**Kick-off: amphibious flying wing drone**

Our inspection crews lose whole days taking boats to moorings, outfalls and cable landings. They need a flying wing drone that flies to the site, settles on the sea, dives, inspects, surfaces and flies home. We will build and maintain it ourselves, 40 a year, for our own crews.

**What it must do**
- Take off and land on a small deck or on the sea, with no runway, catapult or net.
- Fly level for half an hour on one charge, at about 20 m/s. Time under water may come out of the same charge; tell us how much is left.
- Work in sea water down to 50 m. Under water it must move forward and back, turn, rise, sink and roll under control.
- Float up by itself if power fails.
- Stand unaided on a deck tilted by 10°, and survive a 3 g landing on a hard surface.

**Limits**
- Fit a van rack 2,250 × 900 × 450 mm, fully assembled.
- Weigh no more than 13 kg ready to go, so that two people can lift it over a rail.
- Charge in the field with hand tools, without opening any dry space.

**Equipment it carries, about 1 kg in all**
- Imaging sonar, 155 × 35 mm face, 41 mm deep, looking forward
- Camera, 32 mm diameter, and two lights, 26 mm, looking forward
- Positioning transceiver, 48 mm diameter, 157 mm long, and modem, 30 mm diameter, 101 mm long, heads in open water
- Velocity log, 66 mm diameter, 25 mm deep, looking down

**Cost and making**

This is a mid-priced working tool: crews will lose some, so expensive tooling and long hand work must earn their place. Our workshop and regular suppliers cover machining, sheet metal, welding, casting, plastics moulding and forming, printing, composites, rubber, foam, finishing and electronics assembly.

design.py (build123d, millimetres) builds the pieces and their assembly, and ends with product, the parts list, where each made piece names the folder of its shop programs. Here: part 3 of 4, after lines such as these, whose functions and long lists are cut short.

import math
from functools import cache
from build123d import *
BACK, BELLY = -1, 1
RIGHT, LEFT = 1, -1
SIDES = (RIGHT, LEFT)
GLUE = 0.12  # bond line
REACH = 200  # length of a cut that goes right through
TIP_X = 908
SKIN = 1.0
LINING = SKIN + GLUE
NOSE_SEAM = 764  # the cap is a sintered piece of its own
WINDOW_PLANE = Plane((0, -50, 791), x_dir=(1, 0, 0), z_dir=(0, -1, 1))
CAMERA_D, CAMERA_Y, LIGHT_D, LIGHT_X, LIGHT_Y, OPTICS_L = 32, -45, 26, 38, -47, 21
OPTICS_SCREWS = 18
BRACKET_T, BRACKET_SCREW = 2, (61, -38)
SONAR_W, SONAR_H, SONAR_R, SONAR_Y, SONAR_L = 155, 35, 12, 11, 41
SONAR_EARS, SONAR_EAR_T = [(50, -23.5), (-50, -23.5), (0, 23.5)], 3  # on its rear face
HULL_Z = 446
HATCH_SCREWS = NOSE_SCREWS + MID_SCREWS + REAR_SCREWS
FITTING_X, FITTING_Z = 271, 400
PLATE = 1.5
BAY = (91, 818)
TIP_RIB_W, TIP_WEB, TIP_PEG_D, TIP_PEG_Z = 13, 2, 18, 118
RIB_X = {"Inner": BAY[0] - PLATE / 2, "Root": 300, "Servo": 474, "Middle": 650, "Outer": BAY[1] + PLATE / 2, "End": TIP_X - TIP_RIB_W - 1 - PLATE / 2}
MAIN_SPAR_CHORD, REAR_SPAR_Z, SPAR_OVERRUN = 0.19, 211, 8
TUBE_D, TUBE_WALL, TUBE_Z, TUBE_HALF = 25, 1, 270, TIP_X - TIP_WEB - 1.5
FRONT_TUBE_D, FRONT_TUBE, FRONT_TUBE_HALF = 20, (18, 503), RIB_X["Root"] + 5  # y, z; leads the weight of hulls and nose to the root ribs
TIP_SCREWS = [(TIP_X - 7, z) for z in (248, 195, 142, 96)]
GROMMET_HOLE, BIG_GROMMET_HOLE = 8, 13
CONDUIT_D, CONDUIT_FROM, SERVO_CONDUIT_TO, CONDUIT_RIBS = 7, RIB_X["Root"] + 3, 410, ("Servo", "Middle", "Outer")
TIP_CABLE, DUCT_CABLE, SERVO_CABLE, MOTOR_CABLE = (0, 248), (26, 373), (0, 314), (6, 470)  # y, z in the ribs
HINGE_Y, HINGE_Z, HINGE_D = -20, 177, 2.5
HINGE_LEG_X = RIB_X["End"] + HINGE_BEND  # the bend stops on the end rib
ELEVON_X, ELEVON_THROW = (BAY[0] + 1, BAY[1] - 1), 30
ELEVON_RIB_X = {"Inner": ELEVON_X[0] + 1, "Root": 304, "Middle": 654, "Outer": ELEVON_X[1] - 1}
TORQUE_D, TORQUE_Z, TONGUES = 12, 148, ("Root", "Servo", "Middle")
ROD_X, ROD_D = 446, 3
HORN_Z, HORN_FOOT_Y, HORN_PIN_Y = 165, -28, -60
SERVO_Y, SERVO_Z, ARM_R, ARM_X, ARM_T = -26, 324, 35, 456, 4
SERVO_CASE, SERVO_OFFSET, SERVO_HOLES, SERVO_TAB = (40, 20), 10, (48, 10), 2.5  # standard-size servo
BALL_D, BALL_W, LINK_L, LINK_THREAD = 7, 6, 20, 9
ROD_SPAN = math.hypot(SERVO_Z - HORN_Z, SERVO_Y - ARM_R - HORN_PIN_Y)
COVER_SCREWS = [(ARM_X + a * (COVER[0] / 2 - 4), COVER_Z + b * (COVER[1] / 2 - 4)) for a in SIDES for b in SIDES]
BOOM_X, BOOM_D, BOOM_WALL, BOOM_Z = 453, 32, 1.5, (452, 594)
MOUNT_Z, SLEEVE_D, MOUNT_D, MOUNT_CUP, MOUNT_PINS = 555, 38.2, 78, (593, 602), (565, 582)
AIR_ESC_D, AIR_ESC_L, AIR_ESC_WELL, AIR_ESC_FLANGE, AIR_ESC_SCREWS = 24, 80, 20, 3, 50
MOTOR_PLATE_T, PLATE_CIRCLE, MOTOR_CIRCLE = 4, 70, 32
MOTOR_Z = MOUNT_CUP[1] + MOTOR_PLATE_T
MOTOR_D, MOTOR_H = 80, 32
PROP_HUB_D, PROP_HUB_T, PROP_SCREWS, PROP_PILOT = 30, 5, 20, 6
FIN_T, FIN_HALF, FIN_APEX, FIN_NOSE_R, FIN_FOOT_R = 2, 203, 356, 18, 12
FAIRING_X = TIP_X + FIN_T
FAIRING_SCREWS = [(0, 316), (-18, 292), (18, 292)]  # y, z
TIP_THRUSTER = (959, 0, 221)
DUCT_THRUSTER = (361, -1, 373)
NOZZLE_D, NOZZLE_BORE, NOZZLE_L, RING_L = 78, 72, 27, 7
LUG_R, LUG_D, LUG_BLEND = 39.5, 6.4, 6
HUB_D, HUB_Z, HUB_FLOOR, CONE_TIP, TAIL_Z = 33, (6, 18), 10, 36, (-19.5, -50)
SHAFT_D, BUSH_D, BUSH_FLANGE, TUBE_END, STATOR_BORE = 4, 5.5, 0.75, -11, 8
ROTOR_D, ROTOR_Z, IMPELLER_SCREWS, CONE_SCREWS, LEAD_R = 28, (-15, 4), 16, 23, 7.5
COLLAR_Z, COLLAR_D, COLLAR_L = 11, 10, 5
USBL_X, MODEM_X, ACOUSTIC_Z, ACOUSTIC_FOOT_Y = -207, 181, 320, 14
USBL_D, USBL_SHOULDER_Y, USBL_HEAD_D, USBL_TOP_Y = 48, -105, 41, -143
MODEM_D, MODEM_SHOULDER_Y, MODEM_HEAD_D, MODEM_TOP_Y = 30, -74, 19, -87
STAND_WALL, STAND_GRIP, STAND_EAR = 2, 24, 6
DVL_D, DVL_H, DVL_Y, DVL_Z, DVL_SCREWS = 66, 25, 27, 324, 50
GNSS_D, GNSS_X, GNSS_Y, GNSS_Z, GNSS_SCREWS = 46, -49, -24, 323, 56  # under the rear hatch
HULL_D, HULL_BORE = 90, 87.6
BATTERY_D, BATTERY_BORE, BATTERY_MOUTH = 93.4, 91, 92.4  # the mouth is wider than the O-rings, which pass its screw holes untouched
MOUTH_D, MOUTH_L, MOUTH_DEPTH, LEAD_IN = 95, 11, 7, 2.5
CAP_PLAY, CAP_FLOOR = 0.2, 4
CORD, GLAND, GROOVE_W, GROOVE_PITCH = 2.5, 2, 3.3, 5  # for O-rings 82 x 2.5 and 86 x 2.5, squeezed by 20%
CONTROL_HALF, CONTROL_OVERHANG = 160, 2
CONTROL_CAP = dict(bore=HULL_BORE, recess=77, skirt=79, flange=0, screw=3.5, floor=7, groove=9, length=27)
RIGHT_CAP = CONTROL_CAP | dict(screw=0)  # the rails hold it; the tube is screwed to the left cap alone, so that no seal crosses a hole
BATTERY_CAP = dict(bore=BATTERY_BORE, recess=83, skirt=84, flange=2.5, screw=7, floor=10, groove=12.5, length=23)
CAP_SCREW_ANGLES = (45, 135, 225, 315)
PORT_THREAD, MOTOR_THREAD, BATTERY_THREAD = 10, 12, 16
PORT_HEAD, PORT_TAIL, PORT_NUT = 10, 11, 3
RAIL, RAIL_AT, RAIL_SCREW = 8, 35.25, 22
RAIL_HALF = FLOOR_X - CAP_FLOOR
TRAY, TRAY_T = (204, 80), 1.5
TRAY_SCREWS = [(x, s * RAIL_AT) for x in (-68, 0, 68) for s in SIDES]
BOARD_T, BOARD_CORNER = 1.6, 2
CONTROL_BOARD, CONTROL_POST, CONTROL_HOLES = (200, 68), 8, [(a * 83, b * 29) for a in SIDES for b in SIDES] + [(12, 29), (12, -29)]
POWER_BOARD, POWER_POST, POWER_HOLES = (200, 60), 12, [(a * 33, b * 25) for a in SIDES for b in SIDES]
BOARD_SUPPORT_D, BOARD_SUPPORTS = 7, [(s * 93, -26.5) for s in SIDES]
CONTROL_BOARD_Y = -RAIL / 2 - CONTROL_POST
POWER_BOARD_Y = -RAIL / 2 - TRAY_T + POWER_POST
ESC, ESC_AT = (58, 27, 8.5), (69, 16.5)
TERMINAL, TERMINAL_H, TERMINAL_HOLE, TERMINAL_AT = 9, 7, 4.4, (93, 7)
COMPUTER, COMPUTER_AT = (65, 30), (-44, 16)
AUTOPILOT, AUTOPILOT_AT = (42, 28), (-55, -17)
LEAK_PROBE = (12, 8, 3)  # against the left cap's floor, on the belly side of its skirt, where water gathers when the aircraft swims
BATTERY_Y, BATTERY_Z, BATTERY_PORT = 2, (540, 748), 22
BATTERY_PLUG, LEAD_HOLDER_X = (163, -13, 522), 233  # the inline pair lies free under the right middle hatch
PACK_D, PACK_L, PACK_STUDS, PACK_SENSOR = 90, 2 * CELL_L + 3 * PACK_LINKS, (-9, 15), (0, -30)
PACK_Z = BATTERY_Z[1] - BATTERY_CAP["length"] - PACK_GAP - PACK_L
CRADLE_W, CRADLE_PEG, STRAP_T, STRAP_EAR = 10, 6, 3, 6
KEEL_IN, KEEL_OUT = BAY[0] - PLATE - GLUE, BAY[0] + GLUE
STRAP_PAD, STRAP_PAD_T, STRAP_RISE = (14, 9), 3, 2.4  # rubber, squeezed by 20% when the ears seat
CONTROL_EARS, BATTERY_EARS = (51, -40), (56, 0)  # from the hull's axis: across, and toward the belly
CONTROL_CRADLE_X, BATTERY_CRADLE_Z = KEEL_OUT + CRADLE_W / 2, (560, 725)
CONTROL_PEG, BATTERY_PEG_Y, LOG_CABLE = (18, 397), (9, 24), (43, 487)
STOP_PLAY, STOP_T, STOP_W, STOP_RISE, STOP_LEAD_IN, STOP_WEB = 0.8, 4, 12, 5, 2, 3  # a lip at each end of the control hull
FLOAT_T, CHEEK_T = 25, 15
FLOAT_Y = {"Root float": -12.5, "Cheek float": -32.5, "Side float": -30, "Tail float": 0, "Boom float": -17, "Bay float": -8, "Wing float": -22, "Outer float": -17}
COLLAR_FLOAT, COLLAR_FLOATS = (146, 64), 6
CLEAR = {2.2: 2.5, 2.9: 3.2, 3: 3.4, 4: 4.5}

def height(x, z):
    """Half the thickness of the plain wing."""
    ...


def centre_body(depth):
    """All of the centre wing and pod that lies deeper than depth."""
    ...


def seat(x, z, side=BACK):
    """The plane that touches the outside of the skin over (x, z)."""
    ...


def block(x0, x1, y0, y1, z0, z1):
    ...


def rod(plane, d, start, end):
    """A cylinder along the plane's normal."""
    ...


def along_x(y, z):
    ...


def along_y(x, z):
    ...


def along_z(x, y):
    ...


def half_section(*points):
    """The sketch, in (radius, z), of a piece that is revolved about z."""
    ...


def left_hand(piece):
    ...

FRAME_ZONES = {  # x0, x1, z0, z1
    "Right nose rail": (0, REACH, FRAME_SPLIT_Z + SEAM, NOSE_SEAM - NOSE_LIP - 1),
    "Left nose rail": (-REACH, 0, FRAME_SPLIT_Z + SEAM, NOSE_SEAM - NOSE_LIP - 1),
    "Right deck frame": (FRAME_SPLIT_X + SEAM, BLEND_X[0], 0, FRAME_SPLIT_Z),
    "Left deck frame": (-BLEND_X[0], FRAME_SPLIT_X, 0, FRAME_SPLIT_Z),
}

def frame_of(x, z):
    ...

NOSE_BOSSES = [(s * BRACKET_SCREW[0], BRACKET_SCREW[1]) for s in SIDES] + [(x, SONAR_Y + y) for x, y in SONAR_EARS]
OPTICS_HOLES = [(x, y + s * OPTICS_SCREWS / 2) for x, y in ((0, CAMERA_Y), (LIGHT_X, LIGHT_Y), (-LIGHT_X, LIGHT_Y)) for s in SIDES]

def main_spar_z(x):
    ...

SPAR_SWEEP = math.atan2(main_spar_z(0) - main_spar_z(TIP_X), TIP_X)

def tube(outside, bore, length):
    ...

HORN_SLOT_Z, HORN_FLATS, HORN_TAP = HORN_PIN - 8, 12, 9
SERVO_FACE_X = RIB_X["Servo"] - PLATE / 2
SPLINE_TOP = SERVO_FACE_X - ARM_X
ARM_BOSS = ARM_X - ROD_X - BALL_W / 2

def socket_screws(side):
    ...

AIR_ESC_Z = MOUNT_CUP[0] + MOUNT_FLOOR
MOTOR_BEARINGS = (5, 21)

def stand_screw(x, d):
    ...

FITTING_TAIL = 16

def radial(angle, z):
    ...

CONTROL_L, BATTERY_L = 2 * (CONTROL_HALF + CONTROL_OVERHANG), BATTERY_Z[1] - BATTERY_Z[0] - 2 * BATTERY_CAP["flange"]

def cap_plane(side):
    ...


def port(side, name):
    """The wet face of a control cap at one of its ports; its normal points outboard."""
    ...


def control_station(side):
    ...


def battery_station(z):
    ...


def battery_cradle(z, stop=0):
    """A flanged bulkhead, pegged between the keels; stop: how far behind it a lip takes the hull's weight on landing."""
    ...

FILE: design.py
@cache
def make_right_hull_cradle():
    """Lines the keel's notch, located by the front tube and a peg. A web on the lower skin carries the lip that stops the hull along the span."""
    station, (ear, top) = control_station(RIGHT), CONTROL_EARS
    eye, peg = ((HULL_Z - z, y) for y, z in (FRONT_TUBE, CONTROL_PEG))
    stop, crest = CONTROL_L / 2 + STOP_PLAY, HULL_D / 2 - STOP_RISE
    with BuildPart() as part:
        with BuildSketch(station):
            Circle(HULL_D / 2 + 4)
            Rectangle(2 * ear + 11, -top, align=(Align.CENTER, Align.MAX))
            Rectangle(44, HULL_D, align=(Align.CENTER, Align.MIN))
            for place, d in ((eye, FRONT_TUBE_D), (peg, CRADLE_PEG)):
                with Locations(place):
                    Circle(d / 2 + 3)
            with Locations(eye):
                Circle(FRONT_TUBE_D / 2 + 0.15, mode=Mode.SUBTRACT)
            with Locations((0, -REACH / 2)):
                SlotCenterToCenter(REACH, HULL_D, rotation=90, mode=Mode.SUBTRACT)
            Polygon((-HULL_D / 2, 0), (-HULL_D / 2 - 1, top - 10), (HULL_D / 2 + 1, top - 10), (HULL_D / 2, 0), align=None, mode=Mode.SUBTRACT)
        extrude(amount=CRADLE_W / 2, both=True)
        add(block(CONTROL_CRADLE_X, stop, HULL_D / 2 + 1, HULL_D, HULL_Z - STOP_WEB / 2, HULL_Z + STOP_WEB / 2))
        with BuildSketch(Plane.XY.offset(HULL_Z)):
            Polygon((stop, HULL_D), (stop, crest + STOP_LEAD_IN), (stop + STOP_LEAD_IN, crest), (stop + STOP_T, crest), (stop + STOP_T, HULL_D), align=None)
        extrude(amount=STOP_W / 2, both=True)
        add(centre_body(LINING), mode=Mode.INTERSECT)
        add(rod(along_x(*CONTROL_PEG), CRADLE_PEG, KEEL_IN - 1, CONTROL_CRADLE_X))
        add([station * rod(along_y(s * ear, 0), 5, top, top + 9) for s in SIDES], mode=Mode.SUBTRACT)
    return part.part


def make_left_hull_cradle():
    return left_hand(make_right_hull_cradle())


def make_rear_battery_cradle():
    return battery_cradle(BATTERY_CRADLE_Z[0], BATTERY_CRADLE_Z[0] - BATTERY_Z[0])


def make_front_battery_cradle():
    return battery_cradle(BATTERY_CRADLE_Z[1])


def make_lead_holder():
    """Bonded on the front tube; the supply lead is tied to it behind its plug."""
    (y, z), (_, lead_y, lead_z) = FRONT_TUBE, BATTERY_PLUG
    top = lead_y + BATTERY_CABLE_D / 2
    with BuildPart() as part:
        with BuildSketch(Plane.YZ.offset(LEAD_HOLDER_X)):
            Polygon((top, lead_z - 6), (y - 9, z), (y, z + 9), (top + 7, lead_z + 6), (top, lead_z + 6), align=None)
            with Locations(FRONT_TUBE):
                Circle(FRONT_TUBE_D / 2 + 2)
                Circle(FRONT_TUBE_D / 2 + 0.15, mode=Mode.SUBTRACT)
            with Locations((top + 6, lead_z - 1)):
                Circle(2.5, mode=Mode.SUBTRACT)
        extrude(amount=3, both=True)
    return part.part


def strap_outline(radius, crown):
    """A circle, and tangents at 30 degrees up to a flat crown."""
    sin, cos = 0.5, math.cos(math.radians(30))
    half = (radius - crown * cos) / sin
    with BuildSketch() as plan:
        Circle(radius)
        Polygon((0, 0), (-radius * sin, -radius * cos), (-half, -crown), (half, -crown), (radius * sin, -radius * cos), align=None)
    return plan.sketch


def make_keel_strap():
    """Holds the control hull down, and closes the keel's notch as its upper chord."""
    (ear, top), under = CONTROL_EARS, -HULL_D / 2 - STRAP_RISE
    half = [(ear - 20, under), (ear - 5, top), (ear + 5, top), (ear + 5, top - STRAP_EAR), (ear - 5, top - STRAP_EAR), (ear - 16, under - 5)]
    with BuildPart() as part:
        with BuildSketch():
            Polygon(*((-x, y) for x, y in half), *half[::-1], align=None)
        extrude(amount=CRADLE_W / 2 - 0.3, both=True)
        add([rod(along_y(s * ear, 0), CLEAR[4], -REACH, 0) for s in SIDES], mode=Mode.SUBTRACT)
    return part.part


def make_hull_strap():
    r, ear = BATTERY_D / 2, BATTERY_EARS[0]
    with BuildPart() as part:
        with BuildSketch():
            add(strap_outline(r + 0.2 + STRAP_T, r + STRAP_RISE + 4.5))
            Rectangle(2 * ear + 11, 2 * STRAP_EAR)
            add(strap_outline(r + 0.2, r + STRAP_RISE), mode=Mode.SUBTRACT)
            Rectangle(REACH, REACH, align=(Align.CENTER, Align.MIN), mode=Mode.SUBTRACT)
        extrude(amount=CRADLE_W / 2, both=True)
        add([rod(along_y(s * ear, 0), CLEAR[4], -10, 0) for s in SIDES], mode=Mode.SUBTRACT)
    return part.part


def make_strap_pad():
    with BuildPart() as part:
        with BuildSketch():
            RectangleRounded(*STRAP_PAD, 1)
        extrude(amount=STRAP_PAD_T)
    return part.part


# ---------------------------------------------------------------- standard parts

def screw(d, length, head, key):
    with BuildPart() as part:
        top = head[-1][1]
        revolve(half_section((0, -length), (0.38 * d, -length), (d / 2, 0.12 * d - length), *head, (0, top)), Axis.Z)
        with BuildSketch(Plane.XY.offset(top)):
            RegularPolygon(key / 2, 6, major_radius=False)
        extrude(amount=-0.4 * d, mode=Mode.SUBTRACT)
    return part.part


def button_screw(d, length):  # ISO 7380
    return screw(d, length, [(d / 2, 0), (0.95 * d, 0), (0.95 * d, 0.08 * d), (0.86 * d, 0.22 * d), (0.66 * d, 0.4 * d), (0.39 * d, 0.55 * d)], 0.63 * d)


def pan_screw(d, length):  # ISO 7045, its recess drawn as a hexagon
    return screw(d, length, [(d / 2, 0), (d, 0), (d, 0.35 * d), (0.86 * d, 0.58 * d), (0.61 * d, 0.775 * d)], 0.6 * d)


def countersunk_screw(d, length):  # ISO 10642
    return screw(d, length, [(d / 2, -0.62 * d), (1.12 * d, 0)], 0.66 * d)


def set_screw(d, length):  # ISO 4026
    return screw(d, length, [(d / 2, 0)], d / 2)


def tapping_screw(d, length):
    with BuildPart() as part:
        revolve(half_section((0, -length), (0.1 * d, -length), (d / 2, 0.8 * d - length), (d / 2, 0), (0.95 * d, 0), (0.95 * d, 0.48 * d), (0.62 * d, 0.83 * d), (0, 0.83 * d)), Axis.Z)
        with Locations((0, 0, 0.83 * d)), PolarLocations(0, 2, angular_range=180):
            Box(d, 0.22 * d, 0.8 * d, mode=Mode.SUBTRACT)
    return part.part


def nut(d):  # ISO 4032
    with BuildPart() as part:
        with BuildSketch():
            RegularPolygon(2.75, 6, major_radius=False)
        extrude(amount=0.8 * d)
        Hole(d / 2)
    return part.part


def standoff(d, length):
    return tube(d + 1.2, d, length)


def insert(d, length):
    with BuildPart() as part:
        add(rod(Plane.XY, d + 1, -length, 0))
        Hole(d / 2)
    return part.part


def o_ring(bore):  # drawn round, into the faces that squeeze it
    with BuildPart() as part:
        Torus((bore - GLAND) / 2, CORD / 2)
    return part.part


def make_o_ring():
    return o_ring(HULL_BORE)


def make_battery_o_ring():
    return o_ring(BATTERY_BORE)


def grommet(hole, bore):
    with BuildPart() as part:
        Cylinder(hole / 2 + 1.5, PLATE + 3)
        Cylinder(hole / 2 + 2, PLATE, mode=Mode.SUBTRACT)
        Cylinder(hole / 2, PLATE)
        Hole(bore / 2)
    return part.part


def make_grommet():
    return grommet(GROMMET_HOLE, 4.4)


def make_large_grommet():
    return grommet(BIG_GROMMET_HOLE, 8)


# ---------------------------------------------------------------- where the copies stand; right before left

def at(plane, x=0.0, y=0.0, z=0.0, over=False):
    """A place in the plane's coordinates; over turns the piece upside down."""
    return plane.location * Location((x, y, z), (180 if over else 0, 0, 0))


def ring(d, count=4, start=45):
    return [(d / 2 * math.cos(a), d / 2 * math.sin(a)) for a in (math.radians(start + 360 * k / count) for k in range(count))]


def in_plan(side, y):
    return Plane((0, y, 0), x_dir=(side, 0, 0), z_dir=(0, -side, 0)).location


def facing(side, x, y, z):
    """A place on that side of the wing whose z points inboard."""
    return Plane((side * x, y, z), x_dir=(0, 1, 0), z_dir=(-side, 0, 0))


def upright(x, y, z, toward=(1, 0, 0)):
    """A place whose z points out of the back."""
    return Plane((x, y, z), x_dir=toward, z_dir=(0, -1, 0))


BOOMS = [along_z(s * BOOM_X, 0) for s in SIDES]
THRUSTERS = [Plane((s * x, y, z), x_dir=(s, 0, 0), z_dir=way) for (x, y, z), way in ((TIP_THRUSTER, (0, 0, 1)), (DUCT_THRUSTER, (0, 1, 0))) for s in SIDES]
SERVOS = [facing(s, SERVO_FACE_X, SERVO_Y, SERVO_Z) for s in SIDES]
SERVO_SCREWS = [(SERVO_OFFSET + a * SERVO_HOLES[0] / 2, b * SERVO_HOLES[1] / 2) for a in SIDES for b in SIDES]
ROD_ENDS = [(Vector(s * ROD_X, SERVO_Y - ARM_R, SERVO_Z), Vector(s * ROD_X, HORN_PIN_Y, HORN_Z)) for s in SIDES]
GROMMETS = [("Root", SERVO_CABLE), ("Root", DUCT_CABLE), ("Root", TIP_CABLE), ("End", TIP_CABLE)]
GUIDES = [(x + PLATE / 2, True) for x in (ELEVON_RIB_X["Inner"], ELEVON_RIB_X["Root"])] + [(RIB_X["Servo"] + 4, True), (ELEVON_RIB_X["Middle"] + PLATE / 2, True), (ELEVON_RIB_X["Outer"] - PLATE / 2, False)]  # x, opens outboard
USBL, MODEM = (upright(x, ACOUSTIC_FOOT_Y, ACOUSTIC_Z) for x in (USBL_X, MODEM_X))
NAVIGATION = upright(GNSS_X, GNSS_Y, GNSS_Z, (0, 0, 1))
STAND_SCREWS = [stand_screw(USBL_X, USBL_D), stand_screw(MODEM_X, MODEM_D)]
STATIONS = [*((control_station(s), HULL_D, CONTROL_EARS) for s in SIDES), *((battery_station(z), BATTERY_D, BATTERY_EARS) for z in BATTERY_CRADLE_Z)]
CAPS = [(cap_plane(RIGHT), RIGHT_CAP), (cap_plane(LEFT), CONTROL_CAP), (Plane((0, BATTERY_Y, BATTERY_Z[1]), x_dir=(1, 0, 0), z_dir=(0, 0, -1)), BATTERY_CAP), (battery_station(BATTERY_Z[0]), BATTERY_CAP)]
DECK, UNDER_DECK = upright(0, 0, HULL_Z), along_y(0, HULL_Z)
BILGE = upright(LEAK_PROBE[0] / 2 - RAIL_HALF, CONTROL_CAP["skirt"] / 2 - GLUE, HULL_Z)
SIGNAL_PORTS = [(s, name) for s, more in ((RIGHT, ("service",)), (LEFT, ("spare", "centre"))) for name in ("nose", "servo", "acoustic", "tip", "duct", *more)]
BATTERY_VENT, PENETRATOR = (at(CAPS[k][0], x, 0, BATTERY_CAP["floor"], over=True) for k, x in ((2, 0), (3, BATTERY_PORT)))

@cache
def places():
    """Pieces of the airframe that are not listed are drawn where they stand."""
    under_cap = Pos(0, 0, -CAP_FLOOR - PORT_NUT)
    table = {
        "Hatch screw": [at(seat(*p)) for p in HATCH_SCREWS],
        "Hatch insert": [at(seat(*p), z=-SKIN - 0.03) for p in HATCH_SCREWS],
        "Nose bracket": [Pos(0, 0, NOSE_SEAM - BRACKET_T)],
        "Camera": [Pos(0, CAMERA_Y, NOSE_SEAM)],
        "Light": [Pos(s * LIGHT_X, LIGHT_Y, NOSE_SEAM) for s in SIDES],
        "Nose screw": [at(Plane.XY, *p, NOSE_SEAM - BRACKET_T, over=True) for p in (*OPTICS_HOLES, *((s * BRACKET_SCREW[0], BRACKET_SCREW[1]) for s in SIDES))],
        "Nose insert": [at(Plane.XY, *p, NOSE_SEAM, over=True) for p in NOSE_BOSSES],
        "Sonar": [Pos(0, SONAR_Y, NOSE_SEAM)],
        "Sonar screw": [at(Plane.XY, x, SONAR_Y + y, NOSE_SEAM - SONAR_EAR_T, over=True) for x, y in SONAR_EARS],
        **{f"{name} rib": [Pos(s * x, 0, 0) for s in SIDES] for name, x in RIB_X.items()},
        "Main spar": [at(Plane((0, 0, main_spar_z(0)), x_dir=(s * math.cos(SPAR_SWEEP), 0, -math.sin(SPAR_SWEEP)), z_dir=(math.sin(SPAR_SWEEP), 0, s * math.cos(SPAR_SWEEP)))) for s in SIDES],
        "Rear spar": [at(Plane((0, 0, REAR_SPAR_Z), x_dir=(s, 0, 0), z_dir=(0, 0, s))) for s in SIDES],
        **dict.fromkeys(("Inner stringer", "Outer stringer", "Trailing strip"), [in_plan(s, 0) for s in SIDES]),
        "Spar tube": [at(along_x(0, TUBE_Z), z=-TUBE_HALF)],
        "Front tube": [at(along_x(*FRONT_TUBE), z=-FRONT_TUBE_HALF)],
        "Tip conduit": [at(facing(s, CONDUIT_FROM, *TIP_CABLE), over=True) for s in SIDES],
        "Servo conduit": [at(facing(s, CONDUIT_FROM, *SERVO_CABLE), over=True) for s in SIDES],
        "Hinge wire": [at(facing(s, HINGE_LEG_X, HINGE_Y, HINGE_Z)) for s in SIDES],
        "Hinge guide": [at(facing(s, x, HINGE_Y, HINGE_Z), over=outward) for s in SIDES for x, outward in GUIDES],
        "Grommet": [at(facing(s, RIB_X[name], *p)) for s in SIDES for name, p in GROMMETS],
        "Large grommet": [at(facing(s, RIB_X["Root"], *MOTOR_CABLE)) for s in SIDES],
        **{name: [in_plan(s, y) for s in SIDES] for name, y in FLOAT_Y.items()},
        "Collar float": [at(battery_station(sum(BATTERY_CRADLE_Z) / 2), z=(k - (COLLAR_FLOATS - 1) / 2) * FLOAT_T) for k in range(COLLAR_FLOATS)],
        "Fin": [at(along_x(0, 0), z=s * (TIP_X + FIN_T / 2)) for s in SIDES],
        "Fairing screw": [at(facing(s, TIP_X - TIP_WEB, *p)) for s in SIDES for p in FAIRING_SCREWS],
        "Fairing insert": [at(facing(s, FAIRING_X, *p)) for s in SIDES for p in FAIRING_SCREWS],
        "Tip screw": [at(seat(s * x, z, BELLY)) for s in SIDES for x, z in TIP_SCREWS],
        "Tip insert": [at(seat(s * x, z, BELLY), z=height(TIP_X, z) - height(x, z) - LINING - 0.05) for s in SIDES for x, z in TIP_SCREWS],
        **{f"{name} elevon rib": [Pos(s * x, 0, 0) for s in SIDES] for name, x in ELEVON_RIB_X.items()},
        "Torque tube": [at(facing(s, ELEVON_X[1], 0, TORQUE_Z)) for s in SIDES],
        "Servo": [at(p) for p in SERVOS],
        "Servo output": [at(p) for p in SERVOS],
        "Servo screw": [at(p, *hole, SERVO_TAB) for p in SERVOS for hole in SERVO_SCREWS],
        "Servo insert": [at(p, *hole) for p in SERVOS for hole in SERVO_SCREWS],
        "Servo arm": [at(p, z=SPLINE_TOP) for p in SERVOS],
        "Arm screw": [at(p, z=SPLINE_TOP + ARM_T / 2) for p in SERVOS],
        "Link ball": [Pos(p) for ends in ROD_ENDS for p in ends],
        "Ball link": [at(Plane(p, x_dir=(1, 0, 0), z_dir=q - p)) for a, b in ROD_ENDS for p, q in ((a, b), (b, a))],
        "Rod nut": [at(Plane(p, x_dir=(1, 0, 0), z_dir=q - p), z=LINK_L) for a, b in ROD_ENDS for p, q in ((a, b), (b, a))],
        "Pushrod": [at(Plane((a + b) / 2, x_dir=(1, 0, 0), z_dir=a - b)) for a, b in ROD_ENDS],
        "Link screw": [at(facing(s, ROD_X - out, p.Y, p.Z)) for s, ends in zip(SIDES, ROD_ENDS) for p, out in zip(ends, (BALL_W / 2, HORN_FLATS / 2))],
        "Horn": [at(upright(s * ROD_X, HORN_FOOT_Y, HORN_Z, (-s, 0, 0))) for s in SIDES],
        "Horn screw": [at(along_y(s * ROD_X, HORN_Z), z=HORN_FOOT_Y + 6) for s in SIDES],
        "Cover screw": [at(seat(s * x, z), z=0.3) for s in SIDES for x, z in COVER_SCREWS],
        "Boom": [at(p, z=BOOM_Z[0]) for p in BOOMS],
        "Socket screw": [at(p, z=-PLATE / 2, over=True) for s in SIDES for p in socket_screws(s)],
        "Socket insert": [at(p, z=PLATE / 2, over=True) for s in SIDES for p in socket_screws(s)],
        "Motor mount": [at(p, z=MOUNT_Z) for p in BOOMS],
        "Air ESC": [at(p, z=AIR_ESC_Z) for p in BOOMS],
        "ESC screw": [at(p, s * AIR_ESC_SCREWS / 2, 0, MOUNT_CUP[0], over=True) for p in BOOMS for s in SIDES],
        "Boom screw": [at(p) * at(radial(a, z), z=SLEEVE_D / 2) for p in BOOMS for a in (90, 270) for z in MOUNT_PINS],
        "Motor plate": [at(p, z=MOUNT_CUP[1]) for p in BOOMS],
        "Plate screw": [at(p, *hole, MOUNT_CUP[0], over=True) for p in BOOMS for hole in ring(PLATE_CIRCLE)],
        "Motor screw": [at(p, *hole, MOUNT_CUP[1], over=True) for p in BOOMS for hole in ring(MOTOR_CIRCLE)],
        **dict.fromkeys(("Air motor stator", "Air motor rotor"), [at(p, z=MOTOR_Z) for p in BOOMS]),
        **dict.fromkeys(("Motor bearing outer", "Motor bearing inner"), [at(p, z=MOTOR_Z + z) for p in BOOMS for z in MOTOR_BEARINGS]),
        "Right propeller": [at(BOOMS[0], z=MOTOR_Z + MOTOR_H)],
        "Left propeller": [at(BOOMS[1], z=MOTOR_Z + MOTOR_H)],
        "Hub screw": [at(p, s * PROP_SCREWS / 2, 0, MOTOR_Z + MOTOR_H + PROP_HUB_T) for p in BOOMS for s in SIDES],
        **dict.fromkeys(("Thruster base", "Thruster nozzle", "Thruster stator", "Thruster rotor"), [at(p) for p in THRUSTERS]),
        **{name: [at(p)] for name, p in zip(both("thruster propeller", "duct propeller"), THRUSTERS)},
        "Thruster cone": [at(p, z=HUB_Z[1]) for p in THRUSTERS],
        "Thruster bush": [at(p, z=z, over=z < 0) for p in THRUSTERS for z in (HUB_FLOOR, TUBE_END)],
        "Shaft collar": [at(p, z=COLLAR_Z) * Rot(0, 0, 45) for p in THRUSTERS],
        "Collar screw": [at(p) * at(radial(45, COLLAR_Z + COLLAR_L / 2), z=SHAFT_D / 2 + 2.98) for p in THRUSTERS],
        "Rotor screw": [at(p, s * IMPELLER_SCREWS / 2, 0, ROTOR_Z[0] - 2, over=True) for p in THRUSTERS for s in SIDES],
        "Cone screw": [at(p, 0, s * CONE_SCREWS / 2, HUB_Z[1] + 3) for p in THRUSTERS for s in SIDES],
        "Nozzle screw": [at(p, 0, s * LUG_R, RING_L) for p in THRUSTERS for s in SIDES],
        "Thruster screw": [at(p, s * LUG_R, 0, -NOZZLE_L if k < 2 else RING_L, over=k < 2) for k, p in enumerate(THRUSTERS) for s in SIDES],
        "USBL": [at(USBL)],
        "Modem": [at(MODEM)],
        "Stand screw": [at(p, z=STAND_EAR) for p in STAND_SCREWS],
        "Stand insert": [at(p, z=-STAND_EAR, over=True) for p in STAND_SCREWS],
        "Velocity log": [at(along_y(0, DVL_Z), z=DVL_Y)],
        "Log screw": [at(along_y(0, DVL_Z), *hole, DVL_Y - 2, over=True) for hole in ring(DVL_SCREWS)],
        "Navigation module": [at(NAVIGATION)],
        "Navigation screw": [at(NAVIGATION, s * GNSS_SCREWS / 2, 0, 2) for s in SIDES],
        "Navigation insert": [at(NAVIGATION, s * GNSS_SCREWS / 2) for s in SIDES],
        "Arming switch": [at(seat(FITTING_X, FITTING_Z))],
        "Aerial": [at(seat(-FITTING_X, FITTING_Z))],
        "Fitting nut": [at(seat(s * FITTING_X, FITTING_Z), z=-SKIN - 0.03, over=True) for s in SIDES],
        "Keel strap": [at(p) for p, *_ in STATIONS[:2]],
        "Hull strap": [at(p) for p, *_ in STATIONS[2:]],
        "Strap pad": [at(p) * at(along_y(0, 0), z=-d / 2 - STRAP_RISE) for p, d, _ in STATIONS],
        "Strap screw": [at(p) * at(upright(s * x, y - STRAP_EAR, 0)) for p, _, (x, y) in STATIONS for s in SIDES],
        "Cradle insert": [at(p) * at(upright(s * x, y, 0)) for p, _, (x, y) in STATIONS for s in SIDES],
        "Control hull tube": [at(cap_plane(RIGHT), z=-CONTROL_OVERHANG)],
        "Battery hull tube": [at(CAPS[3][0], z=BATTERY_CAP["flange"])],
        **{name: [at(p)] for name, (p, _) in zip(("Right control cap", "Left control cap", "Front battery cap", "Rear battery cap"), CAPS)},
        **{name: [at(p, z=cap["groove"] + GROOVE_W / 2 + k * GROOVE_PITCH) for p, cap in caps for k in (0, 1)] for name, caps in (("O-ring", CAPS[:2]), ("Battery O-ring", CAPS[2:]))},
        "Hull screw": [at(p) * at(radial(a, cap["screw"]), z=(MOUTH_D if cap["flange"] else HULL_D) / 2) for p, cap in CAPS[1:] for a in CAP_SCREW_ANGLES],
        "Tray rail": [at(DECK, 0, s * RAIL_AT) for s in SIDES],
        "Rail screw": [at(cap_plane(s)) * at(radial(a, RAIL_SCREW), z=(HULL_BORE - CAP_PLAY) / 2 - 0.24) for s in SIDES for a in (0, 180)],
        "Tray": [at(DECK, z=RAIL / 2)],
        "Tray screw": [at(DECK, *p, RAIL / 2 + TRAY_T) for p in TRAY_SCREWS],
        "Short standoff": [at(DECK, *p, RAIL / 2) for p in CONTROL_HOLES],
        "Board support": [at(UNDER_DECK, *p, -RAIL / 2) for p in BOARD_SUPPORTS],
        "Long standoff": [at(DECK, *p, RAIL / 2 + TRAY_T, over=True) for p in POWER_HOLES],
        "Control board": [at(DECK, z=-CONTROL_BOARD_Y)],
        "Power board": [at(UNDER_DECK, z=POWER_BOARD_Y)],
        "Board screw": [at(DECK, *p, BOARD_T - CONTROL_BOARD_Y) for p in CONTROL_HOLES] + [at(UNDER_DECK, *p, POWER_BOARD_Y + BOARD_T) for p in POWER_HOLES],
        "Thruster ESC": [at(UNDER_DECK, s * ESC_AT[0], ESC_AT[1], -RAIL / 2) for s in SIDES],
        "Mission computer": [at(DECK, *COMPUTER_AT, BOARD_T - CONTROL_BOARD_Y)],
        "Flight controller": [at(DECK, *AUTOPILOT_AT, BOARD_T - CONTROL_BOARD_Y)],
        "Stacking connector": [at(UNDER_DECK, z=CONTROL_BOARD_Y)],
        "Power terminal": [at(UNDER_DECK, TERMINAL_AT[0], -s * TERMINAL_AT[1], POWER_BOARD_Y + BOARD_T) for s in SIDES],
        "Terminal screw": [at(UNDER_DECK, TERMINAL_AT[0], -s * TERMINAL_AT[1], POWER_BOARD_Y + BOARD_T + TERMINAL_H + 0.8) for s in SIDES] + [at(battery_station(PACK_Z), PACK_STUDS[0], s * PACK_STUDS[1], -0.8, over=True) for s in SIDES],
        "Signal connector": [at(port(*p)) for p in SIGNAL_PORTS],
        "Motor connector": [at(port(s, "motor")) for s in SIDES],
        "Power penetrator": [at(port(RIGHT, "centre"))],
        "Depth sensor": [at(port(RIGHT, "spare"))],
        "Leak probe": [at(BILGE)],
        "Vent plug": [at(port(LEFT, "service")), BATTERY_VENT],
        "Battery penetrator": [PENETRATOR],
        "Battery pack": [at(battery_station(PACK_Z))],
        "Pack spacer": [at(CAPS[3][0], z=BATTERY_CAP["length"])],
        "Pack pad": [at(battery_station(PACK_Z + PACK_L))],
    }
    for nut, parts in BULKHEAD_NUTS.items():
        table[nut] = [p * under_cap for name in parts for p in table[name]]
    return table


BULKHEAD_NUTS = {"Nut M10": ("Signal connector", "Depth sensor", "Vent plug"), "Nut M12": ("Motor connector",), "Nut M16": ("Power penetrator", "Battery penetrator")}


def placed(name, piece):
    return [place * piece for place in places()[name]]


def copies(name, k=0, of=1):
    """The names of a piece's copies, or of the k-th of several like sets."""
    count = len(places().get(name, [0])) // of
    return [f"{name}-{k * count + n + 1}" for n in range(count)]


# ---------------------------------------------------------------- pieces

FASTENERS = {name: size for size, names in {  # screws and nuts are A4 stainless
    "ISO7380 M3x5": ("Boom screw",),
    "ISO7380 M3x6": ("Nose screw", "Tip screw", "Rotor screw", "Log screw", "Navigation screw", "Hull screw", "Board screw", "Socket screw", "ESC screw"),
    "ISO7380 M3x8": ("Servo screw", "Arm screw", "Tray screw", "Sonar screw"),
    "ISO7380 M3x10": ("Hub screw",),
    "ISO7380 M3x12": ("Link screw", "Plate screw", "Stand screw"),
    "ISO7380 M4x6": ("Terminal screw",),
    "ISO7380 M4x10": ("Motor screw", "Fairing screw"),
    "ISO7380 M4x12": ("Horn screw", "Strap screw"),
    "ISO7045 M4x8": ("Hatch screw",),
    "ISO10642 M3x10": ("Rail screw",),
    "ISO4026 M3x3": ("Collar screw",),
    "ISO4032 M3": ("Rod nut",),
    "TAPPING 2.2x6.5": ("Cover screw",),
    "TAPPING 2.2x9.5": ("Cone screw",),
    "TAPPING 2.9x16": ("Nozzle screw",),
    "TAPPING 2.9x45": ("Thruster screw",),
    "STANDOFF M3x8": ("Short standoff",),
    "STANDOFF M3x12": ("Long standoff",),
    "INSERT M3x5": ("Nose insert", "Tip insert", "Stand insert", "Navigation insert", "Servo insert", "Socket insert"),
    "INSERT M4x6": ("Hatch insert", "Fairing insert", "Cradle insert"),
}.items() for name in names}


def fastener(name):
    standard, size = FASTENERS[name].split()
    maker = {"ISO7380": button_screw, "ISO7045": pan_screw, "ISO10642": countersunk_screw, "ISO4026": set_screw, "ISO4032": nut, "TAPPING": tapping_screw, "INSERT": insert, "STANDOFF": standoff}[standard]
    return maker(*map(float, size.lstrip("M").split("x")))


BLUE, BLACK, ANODISED = "#0a47a9 paint", "#1c1d20 paint", "black anodised"
HANDS = ("Right", "Left")


def both(*names):
    return [f"{hand} {name}" for name in names for hand in HANDS]


def made(material, finish, *names, **more):
    return {name: {"folder": name.lower().replace(" ", "_"), "material": material, "finish": finish, **more} for name in names}


def bought(name, material, finish, grams, threads=()):
    return {"bought": name, "material": material, "finish": finish, "grams": grams, **({"threads": list(threads)} if threads else {})}


def standard_part(name):
    size = FASTENERS[name]
    if name == "Boom screw":  # no metal joins the aluminium mount to the carbon boom
        return {"bought": f"{size} in glass-filled nylon, set in the epoxy", "material": "PA6-GF30", "finish": "black plastic"}
    # A patch serves where screws come out often, carry current, or lie by the skin, which the liquid would crack.
    lock = " with nylon patch" if name in ("Tip screw", "Hatch screw", "Strap screw", "Hull screw", "Terminal screw") else " with thread lock"
    black = name in ("Cover screw", "Nozzle screw", "Thruster screw")
    return {"bought": size} if "INSERT" in size else {"bought": size + lock * size.startswith("ISO"), "material": "stainless steel 316", "finish": "blackened steel" if black else "stainless steel"}


def thread(d, plane, start, end, male=False, pitch=None):
    return {"male": male, "d": d, "pitch": pitch or {3: 0.5, 4: 0.7}[d], "from": plane.offset(start).origin, "to": plane.offset(end).origin}


def pieces():
    air_motor = "brushless outrunner motor 6915, KV 210, 48 V 2200 W, coated for sea water, sensorless, on two stainless 688 ball races"
    water_motor = "flooded brushless thruster motor 2822, KV 130, 48 V 150 W, potted, sensorless"
    servo = "submersible servo, standard size, 7.4 V, 3 N m, steel gears 300:1, potentiometer"
    link = "ball link M3"
    optics = [thread(3, along_z(0, s * OPTICS_SCREWS / 2), 0, 5) for s in SIDES]
    fine = {d: [thread(d, Plane.XY, 0, -PORT_TAIL, True, 1)] for d in (PORT_THREAD, MOTOR_THREAD, BATTERY_THREAD)}
    stem = [thread(6, Plane.XY, 0, -FITTING_TAIL, True, 0.75)]
    return {
        **made("ASA", BLUE, "Upper skin", "Lower skin"),
        **made("PA12", BLUE, "Nose cap", "Nose hatch", "Rear hatch", *both("middle hatch", "boom socket")),
        **made("PA12", BLACK, *both("tip fairing", "servo cover")),
        **made("ASA", BLACK, *both("upper elevon shell", "lower elevon shell")),
        **made("PA12", "dark grey plastic", "USBL stand", "Modem stand", "Log bracket", "Navigation stand", "Rear battery cradle", "Front battery cradle", "Hull strap", "Keel strap", "Hinge guide", "Lead holder", "Pack spacer", *both("nose rail", "deck frame", "cover frame", "tip rib", "hull cradle")),
        **made("PA12", "black plastic", "Thruster base", "Thruster nozzle", "Thruster cone", *both("thruster propeller", "duct propeller", "duct liner", "horn block")),
        **made("PC", "clear", "Window"),
        **made("FR4", "green plastic", "Control board", "Power board"),
        **made("phenolic laminate", "dark grey plastic", "Main spar", "Rear spar", *(f"{name} rib" for name in RIB_X), *(f"{name} elevon rib" for name in ELEVON_RIB_X)),
        **made("aluminium 6061-T6", "#38393c paint", "Fin"),
        **made("ASA", "dark grey plastic", "Inner stringer", "Outer stringer", "Trailing strip"),
        **made("foam", "yellow foam", *FLOAT_Y, "Collar float"),  # rigid PMI, not a soft foam
        **made("foam", "black foam", "Pack pad"),
        **made("rubber EPDM", "black rubber", "Strap pad"),
        **made("aluminium 5052-H32", ANODISED, "Nose bracket"),
        **made("aluminium 5052-H32", "aluminium", "Tray"),
        **made("aluminium 6061-T6", "aluminium", "Tray rail", "Horn", "Control hull tube", "Battery hull tube"),
        **made("aluminium 6061-T6", ANODISED, "Motor mount", "Motor plate", "Front battery cap", "Rear battery cap", *both("control cap")),
        **made("stainless steel 316", "stainless steel", "Hinge wire", "Pushrod"),
        **{name: standard_part(name) for name in FASTENERS},
        "O-ring": {"bought": "ORING 82x2.5", "material": "rubber NBR"},
        "Battery O-ring": {"bought": "ORING 86x2.5", "material": "rubber NBR"},
        "Grommet": bought("rubber grommet for an 8 mm hole, bore 4.4", "rubber EPDM", "black rubber", 0.3),
        "Large grommet": bought("rubber grommet for a 13 mm hole, bore 8", "rubber EPDM", "black rubber", 0.6),
        "Spar tube": bought("roll-wrapped carbon tube 25 x 23, cut to length", "carbon fibre", "black plastic", 210),
        "Front tube": bought("roll-wrapped carbon tube 20 x 18, cut to length", "carbon fibre", "black plastic", 56),
        "Tip conduit": bought("nylon tube 7 x 6, 587 long", "PA6", "white plastic", 7),
        "Servo conduit": bought("nylon tube 7 x 6, 107 long", "PA6", "white plastic", 1.2),
        "Torque tube": bought("roll-wrapped carbon tube 12 x 10, cut to length", "carbon fibre", "black plastic", 38),
        "Boom": bought("roll-wrapped carbon tube 32 x 29 with an insulating glass ply inside and out, cut and cross-drilled", "carbon fibre", "#2b2b2d plastic", 31),
        "Air motor stator": bought(air_motor, "aluminium", ANODISED, 215, (thread(4, along_z(*p), 0, 7) for p in ring(MOTOR_CIRCLE))),
        "Air motor rotor": bought(air_motor, "aluminium", "aluminium", 135, (thread(3, along_z(s * PROP_SCREWS / 2, 0), MOTOR_H, 27) for s in SIDES)),
        **dict.fromkeys(("Motor bearing outer", "Motor bearing inner"), bought(air_motor, "stainless steel 420", "stainless steel", 2)),
        "Right propeller": bought("carbon propeller 19 x 11 inch, CCW", "carbon fibre", "#77767a plastic", 40),
        "Left propeller": bought("carbon propeller 19 x 11 inch, CW", "carbon fibre", "#77767a plastic", 40),
        "Thruster stator": bought(water_motor, "epoxy", "dark green plastic", 26),
        "Thruster rotor": bought(water_motor, "stainless steel 316", "stainless steel", 34, (thread(3, along_z(s * IMPELLER_SCREWS / 2, 0), ROTOR_Z[0], TUBE_END + 0.5) for s in SIDES)),
        "Thruster bush": bought("water-lubricated polymer flange bush 4 x 5.5 x 5", "acetal (POM)", "white plastic", 0.1),
        "Shaft collar": bought("shaft collar 4 x 10 x 5", "stainless steel 316", "stainless steel", 2.4, [thread(3, along_x(0, COLLAR_L / 2), COLLAR_D / 2, SHAFT_D / 2)]),
        "Servo": bought(servo, "aluminium", ANODISED, 68),
        "Servo output": bought(servo, "stainless steel 316", "stainless steel", 4, [thread(3, Plane.XY, SPLINE_TOP, SPLINE_TOP - 7)]),
        "Servo arm": bought("servo arm, 25 teeth, 35 mm, anodised", "aluminium", "#b0202a paint", 4, [thread(3, along_z(-ARM_R, 0), ARM_BOSS, -ARM_T / 2)]),
        "Ball link": bought(link, "acetal (POM)", "dark grey plastic", 0.5, [thread(3, Plane.XY, LINK_L, LINK_L - LINK_THREAD)]),
        "Link ball": bought(link, "stainless steel 316", "stainless steel", 1),
        "Camera": bought("sealed subsea USB camera 5 V 1.5 W, with two 12 V lamp outputs", "aluminium", ANODISED, 40, optics),
        "Light": bought("sealed subsea LED light 12 V 5 W", "anodised aluminium", "aluminium", 25, optics),
        "Sonar": bought("multibeam imaging sonar 12 V 8 W, Ethernet", "polyurethane", "#3c403c plastic", 350),
        "USBL": bought("ultra-short-baseline acoustic transceiver 12 V 6 W", "acetal (POM)", "black plastic", 290),
        "Modem": bought("acoustic modem 12 V 3 W", "polyurethane", "#2b2b2d plastic", 80),
        "Velocity log": bought("Doppler velocity log 12 V 4 W", "polyurethane", "black plastic", 170, (thread(3, along_z(*p), 0, 6) for p in ring(DVL_SCREWS))),
        "Navigation module": bought("potted GNSS, compass, gel-filled barometer and radio module 5 V 2 W, CAN", "polyurethane", "black plastic", 40),
        "Arming switch": bought("sealed rotary switch M6, 2 poles, 3 positions (off, on, armed), 12 V 50 mA, for 100 m of water", "stainless steel 316", "stainless steel", 4, stem),
        "Aerial": bought("sealed stub aerial 2.4 GHz, M6", "stainless steel 316", "stainless steel", 3, stem),
        "Fitting nut": bought("panel nut M6 x 0.75", "stainless steel 316", "stainless steel", 1, [thread(6, Plane.XY, 0, PORT_NUT, pitch=0.75)]),
        "Air ESC": bought("potted in-tube brushless speed controller 80 V 60 A, with its capacitors and cable", "aluminium", ANODISED, 65, (thread(3, along_z(s * AIR_ESC_SCREWS / 2, 0), 0, AIR_ESC_FLANGE) for s in SIDES)),
        "Thruster ESC": bought("solder-in dual reversing speed controller 80 V, limited to 2 x 5 A", "aluminium", "#1f4f8f paint", 26),
        "Mission computer": bought("Linux computer module 5 V 4 W, Ethernet and USB, with heat spreader", "FR4", "green plastic", 24),
        "Flight controller": bought("flight controller module 5 V 1 W, with inertial sensors", "FR4", "#d9731a plastic", 14),
        "Stacking connector": bought("board stacking connector 2 x 8, pitch 2.54, 3 A", "PBT-GF30", "black plastic", 3),
        "Board support": bought("nylon support post 7 x 10 on a 0.5 adhesive pad", "PA6", "white plastic", 0.5),
        "Power terminal": bought("solder-in screw terminal M4, 85 A", "brass", "tin", 4, [thread(4, Plane.XY, TERMINAL_H, 0)]),
        "Signal connector": bought("sealed push-pull bulkhead socket M10, 5 A, with O-ring and leads", "aluminium", ANODISED, 6, fine[PORT_THREAD]),
        "Motor connector": bought("sealed bulkhead socket M17 on an M12 stem, 7 contacts of 14 A, three to each supply lead, with O-ring and leads", "aluminium", ANODISED, 12, fine[MOTOR_THREAD]),
        "Power penetrator": bought("potted straight cable penetrator M16, with O-ring", "aluminium", ANODISED, 12, fine[BATTERY_THREAD]),
        "Battery penetrator": bought("potted elbow cable penetrator M16, with O-ring", "aluminium", ANODISED, 16, fine[BATTERY_THREAD]),
        "Depth sensor": bought("bulkhead pressure sensor M10, 30 bar, I2C, with O-ring", "aluminium", "#b0202a paint", 6, fine[PORT_THREAD]),
        "Leak probe": bought("self-adhesive sponge-tip leak probe 3.3 V, with two leads", "polyurethane", "white plastic", 0.3),
        "Vent plug": bought("pressure relief valve and vacuum test plug M10, with O-rings", "aluminium", "#1f4f8f paint", 5, fine[PORT_THREAD]),
        **{f"Nut M{d}": bought(f"bulkhead nut M{d} x 1", "aluminium", ANODISED, 0.8, [thread(d, Plane.XY, 0, PORT_NUT, pitch=1)]) for d in fine},
        "Battery pack": bought("Li-ion battery pack 12S2P of tabless 21700 cells (60 A, 7 milliohm), 44 V 9 Ah, with protection board, 80 A fuse and thermistor", "lithium-ion cells", "#3f9b6a plastic", 1760, (thread(4, along_z(PACK_STUDS[0], s * PACK_STUDS[1]), 0, 7) for s in SIDES)),
    }


# ---------------------------------------------------------------- what moves

THRUSTER_NAMES = [name.lower() for name in both("tip thruster", "duct thruster")]


def thruster_propeller(k):
    return both("thruster propeller", "duct propeller")[k] + "-1"


def elevon_frame(k):
    """Ribs and horn block of one elevon, from the root outward."""
    ribs = [f"{name} elevon rib-{k + 1}" for name in ELEVON_RIB_X]
    return [*ribs[:2], f"{HANDS[k]} horn block-1", *ribs[2:]]


def elevon_spans(k):
    return [f"{HANDS[k]} lower elevon shell-1", f"{HANDS[k]} upper elevon shell-1", f"Torque tube-{k + 1}"]


def servo_angle(elevon):
    """The arm's angle about +x at that angle of the elevon."""
    reach = ROD_ENDS[0][1] - Vector(ROD_X, HINGE_Y, HINGE_Z)
    reach = reach.rotate(Axis.X, elevon) + Vector(0, HINGE_Y - SERVO_Y, HINGE_Z - SERVO_Z)
    opening = math.acos((ARM_R ** 2 + reach.length ** 2 - ROD_SPAN ** 2) / (2 * ARM_R * reach.length))
    return round(math.degrees(math.atan2(-reach.Z, -reach.Y) - opening), 1)


def mechanism():
    bodies, joints, loops, drives = {"airframe": []}, [], [], []

    def hinge(name, parts, on, point, axis, **more):
        bodies[name] = parts
        joints.append({"name": name, "type": "hinge", "on": on, "moves": name, "at": point, "axis": axis, **more})

    for k, hand in enumerate(HANDS):
        n, side = k + 1, hand.lower()
        hinge(f"{side} propeller", [f"Air motor rotor-{n}", f"{hand} propeller-1", *copies("Hub screw", k, 2), *copies("Motor bearing inner", k, 2)], "airframe", BOOMS[k].offset(MOTOR_Z + MOTOR_H / 2).origin, (0, 0, 1))
        hinge(f"{side} servo", [f"Servo output-{n}", f"Servo arm-{n}", f"Arm screw-{n}", f"Link ball-{2 * n - 1}", f"Link screw-{2 * n - 1}"], "airframe", SERVOS[k].offset(6).origin, (1, 0, 0), range=[servo_angle(-ELEVON_THROW), servo_angle(ELEVON_THROW)])
        hinge(f"{side} pushrod", [f"Pushrod-{n}", *copies("Ball link", k, 2), *copies("Rod nut", k, 2)], f"{side} servo", ROD_ENDS[k][0], (1, 0, 0))  # both ends are ball joints that work in one plane
        hinge(f"{side} elevon", [*elevon_spans(k), *elevon_frame(k), *copies("Hinge guide", k, 2), f"Trailing strip-{n}", f"Horn-{n}", f"Horn screw-{n}", f"Link ball-{2 * n}", f"Link screw-{2 * n}"], "airframe", (SIDES[k] * ROD_X, HINGE_Y, HINGE_Z), (1, 0, 0), range=[-ELEVON_THROW, ELEVON_THROW])
        loops.append({"between": [f"{side} pushrod", f"{side} elevon"], "at": ROD_ENDS[k][1], "axis": (1, 0, 0)})
        drives.append({"joint": f"{side} propeller", "by": [f"Air motor stator-{n}", f"Air motor rotor-{n}"], "rated": 1.6, "peak": 2.7, "speed": 7200 * 6})
        drives.append({"joint": f"{side} servo", "by": [f"Servo-{n}", f"Servo output-{n}"], "rated": 1.2, "peak": 3, "speed": 375})
    for k, (name, plane) in enumerate(zip(THRUSTER_NAMES, THRUSTERS)):
        n = k + 1
        hinge(name, [f"Thruster rotor-{n}", thruster_propeller(k), f"Shaft collar-{n}", f"Collar screw-{n}", *copies("Rotor screw", k, 4)], "airframe", plane.origin, plane.z_dir)
        drives.append({"joint": name, "by": [f"Thruster stator-{n}", f"Thruster rotor-{n}"], "rated": 0.2, "peak": 0.35, "speed": 4500 * 6})
    return {"bodies": bodies, "joints": joints, "loops": loops, "drives": drives}


# ---------------------------------------------------------------- what holds, and the order of assembly

CRADLES = [f"{name} cradle-1" for name in ("Right hull", "Left hull", "Rear battery", "Front battery")]
SPAR_FLOATS = list(FLOAT_Y)[4:]
STANDS = ["USBL stand-1", "Modem stand-1"]


def joins():
    def each(parts, others, how):
        """Shares the parts out evenly among the others."""
        return [[part, others[k * len(others) // len(parts)], how] for k, part in enumerate(parts)]

    def pair(name):
        return [f"{piece}-1" for piece in both(name)]

    ribs = [c for name in RIB_X for c in copies(f"{name} rib")]
    frame = ribs + copies("Main spar") + copies("Rear spar") + copies("Inner stringer") + copies("Outer stringer") + pair("duct liner") + pair("boom socket") + ["Nose cap-1"]
    return [
        *each(frame + CRADLES + STANDS + ["Log bracket-1", "Navigation stand-1"], ["Lower skin-1"], "glue"),
        *each(frame + pair("cover frame") + [f"{name}-1" for name in FRAME_ZONES], ["Upper skin-1"], "glue"),
        # Wing and elevon ribs sit on their carbon tubes in flexible polyurethane adhesive, without a fillet, so that they can lean as the skins grow with heat.
        *each(ribs, ["Spar tube-1"], "glue"),
        *each(copies("Inner rib") + copies("Root rib") + CRADLES[:2] + ["Lead holder-1"], ["Front tube-1"], "glue"),
        *each([CRADLES[0], *CRADLES[2:], *CRADLES[1:]], copies("Inner rib"), "glue"),
        *(join for name in CONDUIT_RIBS for join in each(copies("Tip conduit"), copies(f"{name} rib"), "glue")),
        *each(copies("Servo conduit"), pair("duct liner"), "glue"),
        *each(copies("Hinge guide"), elevon_frame(0) + elevon_frame(1), "glue"),
        *each(copies("Boom"), pair("boom socket"), "glue"),
        *each(copies("Motor mount"), copies("Boom"), "glue"),  # the screws pin the bond
        *each(copies("Main spar"), pair("boom socket"), "glue"),
        *each(copies("Fin"), pair("tip rib"), "glue"),
        *each(copies("Strap pad"), copies("Keel strap") + copies("Hull strap"), "glue"),
        *([part, span, "glue"] for k in (0, 1) for part in elevon_frame(k) for span in elevon_spans(k)),
        *([f"Trailing strip-{k + 1}", shell, "glue"] for k in (0, 1) for shell in elevon_spans(k)[:2]),
        *each(copies("Root float"), copies("Inner rib"), "glue"),
        *each(copies("Cheek float"), copies("Root float"), "glue"),
        *each(copies("Side float"), copies("Root rib"), "glue"),
        *each(copies("Tail float"), copies("Outer rib"), "glue"),
        *(join for name in SPAR_FLOATS for join in each(copies(name), copies("Main spar"), "glue")),
        *each(copies("Collar float"), ["Battery hull tube-1"], "glue"),
        *each(copies("Thruster stator"), copies("Thruster base"), "glue"),
        *each(copies("Thruster ESC"), ["Tray-1"], "glue"),  # heat-conducting tape, which peels when the board is changed
        *each(copies("Board support"), ["Tray-1"], "glue"),
        ["Leak probe-1", "Left control cap-1", "glue"],
        ["Window-1", "Nose cap-1", "glue"],
        *each(copies("Thruster bush"), copies("Thruster base"), "press"),
        # The inserts are knurled and melted in
        *each(copies("Servo insert"), pair("servo cover"), "press"),
        *each(copies("Hatch insert"), [f"{frame_of(*p)}-1" for p in HATCH_SCREWS], "press"),
        *each(copies("Fairing insert"), pair("tip fairing"), "press"),
        *each(copies("Tip insert"), pair("tip rib"), "press"),
        *each(copies("Cradle insert"), CRADLES, "press"),
        *each(copies("Stand insert"), STANDS, "press"),
        *each(copies("Nose insert"), ["Nose cap-1"], "press"),
        *each(copies("Navigation insert"), ["Navigation stand-1"], "press"),
        *each(copies("Short standoff") + copies("Long standoff"), ["Tray-1"], "press"),  # self-clinching
        *each(["USBL-1", "Modem-1"], STANDS, "clamp"),
        *each(copies("O-ring") + copies("Battery O-ring"), [*pair("control cap"), "Front battery cap-1", "Rear battery cap-1"], "press"),  # stretched onto the groove's floor
        *each(copies("Thruster ESC") + copies("Power terminal") + ["Stacking connector-1"], ["Power board-1"], "solder"),
        *each(["Mission computer-1", "Flight controller-1", "Stacking connector-1"], ["Control board-1"], "solder"),  # only their sockets are soldered: modules and boards unplug
    ]


FROM_BACK, FROM_BELLY, FROM_NOSE, FROM_TAIL = Vector(0, -1, 0), Vector(0, 1, 0), Vector(0, 0, 1), Vector(0, 0, -1)
OUTBOARD = [Vector(s, 0, 0) for s in SIDES]


def put(parts, way=None, travel=40):
    return {"put": [parts] if isinstance(parts, str) else parts, **({"from": way, "travel": travel} if way is not None else {})}


def fit(parts, travel=20, sense=1):
    """Steps for screws, inserts and the like, each along its own axis."""
    steps = {}
    for part in parts:
        name, _, number = part.rpartition("-")
        way = Plane(places()[name][int(number) - 1]).z_dir * sense
        steps.setdefault(tuple(round(v, 4) for v in way), []).append(part)
    return [put(names, way, travel) for way, names in steps.items()]


def aside(name, steps, way, travel):
    return [{"group": name, "steps": steps}, put("@" + name, way, travel)]


def thruster_steps(k):
    n, inlet = k + 1, THRUSTERS[k].z_dir
    rotor = [put(f"Thruster rotor-{n}"), put(thruster_propeller(k), -inlet), *fit(copies("Rotor screw", k, 4))]
    steps = [put(f"Thruster base-{n}"), *fit(copies("Thruster bush", k, 4)), put(f"Thruster stator-{n}", -inlet), *aside(f"{THRUSTER_NAMES[k]} rotor", rotor, -inlet, 50),
             put(f"Shaft collar-{n}", inlet), *fit([f"Collar screw-{n}"], 16), put(f"Thruster nozzle-{n}", -inlet), *fit(copies("Nozzle screw", k, 4)),
             put(f"Thruster cone-{n}", inlet), *fit(copies("Cone screw", k, 4), 30)]
    return [*aside(THRUSTER_NAMES[k], steps, -inlet if k < 2 else inlet, 120), *fit(copies("Thruster screw", k, 4), 100)]

def frame_steps():
    steps = [put("Spar tube-1"), put("Inner rib-1", OUTBOARD[0], TIP_X), put("Front tube-1", OUTBOARD[0], 2 * FRONT_TUBE_HALF), put(CRADLES[2:], OUTBOARD[1], 20), put("Inner rib-2", OUTBOARD[1], TIP_X)]
    for k, out in enumerate(OUTBOARD):
        n, grommets = k + 1, copies("Grommet", k, 2)
        *ribs, end_rib = (put(f"{name} rib-{n}", out, TIP_X - x + 10) for name, x in list(RIB_X.items())[1:])
        steps += [put([CRADLES[k]] + ["Lead holder-1"] * (k == 0), out, FRONT_TUBE_HALF), *ribs, put(f"Tip conduit-{n}", out, TIP_X), end_rib, put([f"Main spar-{n}", f"Rear spar-{n}"], FROM_BELLY, 120)]
        steps += [put([f"{name}-{n}" for name in ("Root float", "Side float", "Tail float", *SPAR_FLOATS)], FROM_BACK, 70), put(f"Cheek float-{n}", FROM_BACK, 70), put([f"Inner stringer-{n}", f"Outer stringer-{n}"], FROM_NOSE)]
        steps += [put([*grommets[:-1], f"Large grommet-{n}"], -out, 10), put(grommets[-1], out, 10)]
    return steps


def nose_steps():
    optics = [put("Nose bracket-1"), put(["Camera-1", *copies("Light")], FROM_NOSE), *fit(copies("Nose screw")[:6])]
    return [put("Nose cap-1"), put("Window-1", WINDOW_PLANE.z_dir), *fit(copies("Nose insert")), put("Sonar-1", FROM_TAIL, 60), *fit(copies("Sonar screw"), 35), *aside("optics", optics, FROM_TAIL, 50), *fit(copies("Nose screw")[6:])]


def air_drive_steps(k):
    n = k + 1
    motor = [put([f"Air motor stator-{n}", f"Air motor rotor-{n}", *copies("Motor bearing outer", k, 2), *copies("Motor bearing inner", k, 2)]), put(f"Motor plate-{n}", FROM_TAIL), *fit(copies("Motor screw", k, 2))]
    mount = [put(f"Air ESC-{n}", FROM_TAIL), put(f"Motor mount-{n}", FROM_TAIL, 100), *fit(copies("ESC screw", k, 2) + copies("Plate screw", k, 2))]
    return [put(f"Boom-{n}", FROM_NOSE, 90), *aside(f"air drive {n}", motor + mount, FROM_NOSE, 100), *fit(copies("Boom screw", k, 2))]


def elevon_steps(k):
    lower, upper, torque_tube = elevon_spans(k)
    frame = [put(torque_tube), *(put(part, OUTBOARD[k], BAY[1] - BAY[0] + 10) for part in elevon_frame(k)), *fit(copies("Hinge guide", k, 2), 10)]
    return aside(f"elevon {k + 1}", [*frame, put(lower, (FROM_BELLY + FROM_NOSE).normalized()), put(f"Trailing strip-{k + 1}", FROM_BACK), put(upper, FROM_BACK), put(f"Horn-{k + 1}", FROM_BACK), *fit([f"Horn screw-{k + 1}"], 70)], FROM_TAIL, 160)


def tip_steps(k):
    hand, out = HANDS[k], OUTBOARD[k]
    steps = [put(f"{hand} tip fairing-1"), *fit(copies("Fairing insert", k, 2)), *thruster_steps(k), put(f"Fin-{k + 1}", -out), put(f"{hand} tip rib-1", -out), *fit(copies("Tip insert", k, 2)), *fit(copies("Fairing screw", k, 2), 30)]
    return [*aside(f"wing tip {k + 1}", steps, out, 40), *fit(copies("Tip screw", k, 2))]


def upper_skin_steps():
    return [put("Upper skin-1"), *(put(f"{name}-1", FROM_BELLY, 80) for name in (*FRAME_ZONES, *both("cover frame"))), *fit(copies("Hatch insert")), *fit(["Arming switch-1", "Aerial-1"]), *fit(copies("Fitting nut"))]


def linkage_steps(k):
    n, out, (a, b) = k + 1, OUTBOARD[k], ROD_ENDS[k]
    servo = [put(f"{HANDS[k]} servo cover-1"), *fit(copies("Servo insert", k, 2)), put([f"Servo-{n}", f"Servo output-{n}"], -out, 90), *fit(copies("Servo screw", k, 2)),
             {"put": [f"Servo arm-{n}"], "path": [out * -4.2, FROM_BACK * 40]}, *fit([f"Arm screw-{n}"])]
    ways = [(a - b).normalized(), (b - a).normalized()]
    nuts = [put(name, way, 20) for name, way in zip(copies("Rod nut", k, 2), ways)]
    ends = [put([link, ball], way, 20) for link, ball, way in zip(copies("Ball link", k, 2), copies("Link ball", k, 2), ways)]
    return [{"group": f"servo {n}", "steps": servo}, {"put": [f"@servo {n}"], "path": [FROM_BACK * 3, out * -7, FROM_BACK * 70]}, *fit(copies("Cover screw", k, 2)),
            *aside(f"pushrod {n}", [put(f"Pushrod-{n}"), *nuts, *ends], FROM_BACK, 30), *fit(copies("Link screw", k, 2))]


def cap_steps(k, name):
    """A cap with its seals and with what is screwed through it."""
    def here(*kinds):
        return [f"{kind}-{n + 1}" for kind in kinds for n, p in enumerate(places()[kind]) if (p.position - CAPS[k][0].origin).length < HULL_D / 2]

    inward = CAPS[k][0].z_dir
    return [put(name), *(put(seal, inward, 30) for seal in copies("O-ring" if k < 2 else "Battery O-ring", k % 2, 2)), *fit(here(*sum(BULKHEAD_NUTS.values(), ())), 30), put(here(*BULKHEAD_NUTS), inward)]


def control_hull_steps():
    tray = [put("Tray-1"), put(copies("Short standoff"), FROM_BELLY, 15), put(copies("Long standoff"), FROM_BACK, 15), put(copies("Tray rail") + copies("Board support"), FROM_BELLY), *fit(copies("Tray screw"))]
    power = [put("Power board-1"), put(copies("Power terminal"), FROM_BELLY), put(copies("Thruster ESC") + ["Stacking connector-1"], FROM_BACK)]
    control = [put("Control board-1"), put(["Mission computer-1", "Flight controller-1"], FROM_BACK)]
    steps = [*tray, *aside("power stage", power, FROM_BELLY, 40), *aside("control stage", control, FROM_BACK, 40), *fit(copies("Board screw"))]
    for k, hand in enumerate(HANDS):
        steps += [*aside(f"control cap {k + 1}", cap_steps(k, f"{hand} control cap-1"), OUTBOARD[k], 40), *fit(copies("Rail screw", k, 2))]
    return [*steps, put("Leak probe-1", OUTBOARD[0], 20), *fit(copies("Terminal screw", 0, 2)), put("Control hull tube-1", OUTBOARD[1], CONTROL_L + 20), *fit(copies("Hull screw")[:4])]


def battery_hull_steps():
    return [put("Battery pack-1"), *fit(copies("Terminal screw", 1, 2)), put("Pack spacer-1", FROM_TAIL), *aside("rear cap", cap_steps(3, "Rear battery cap-1"), FROM_TAIL, 40),
            put("Battery hull tube-1", FROM_NOSE, 220), *(put(collar, FROM_BACK, 70) for collar in copies("Collar float")), put("Pack pad-1", FROM_NOSE),
            *aside("front cap", cap_steps(2, "Front battery cap-1"), FROM_NOSE, 40), *fit(copies("Hull screw")[4:])]
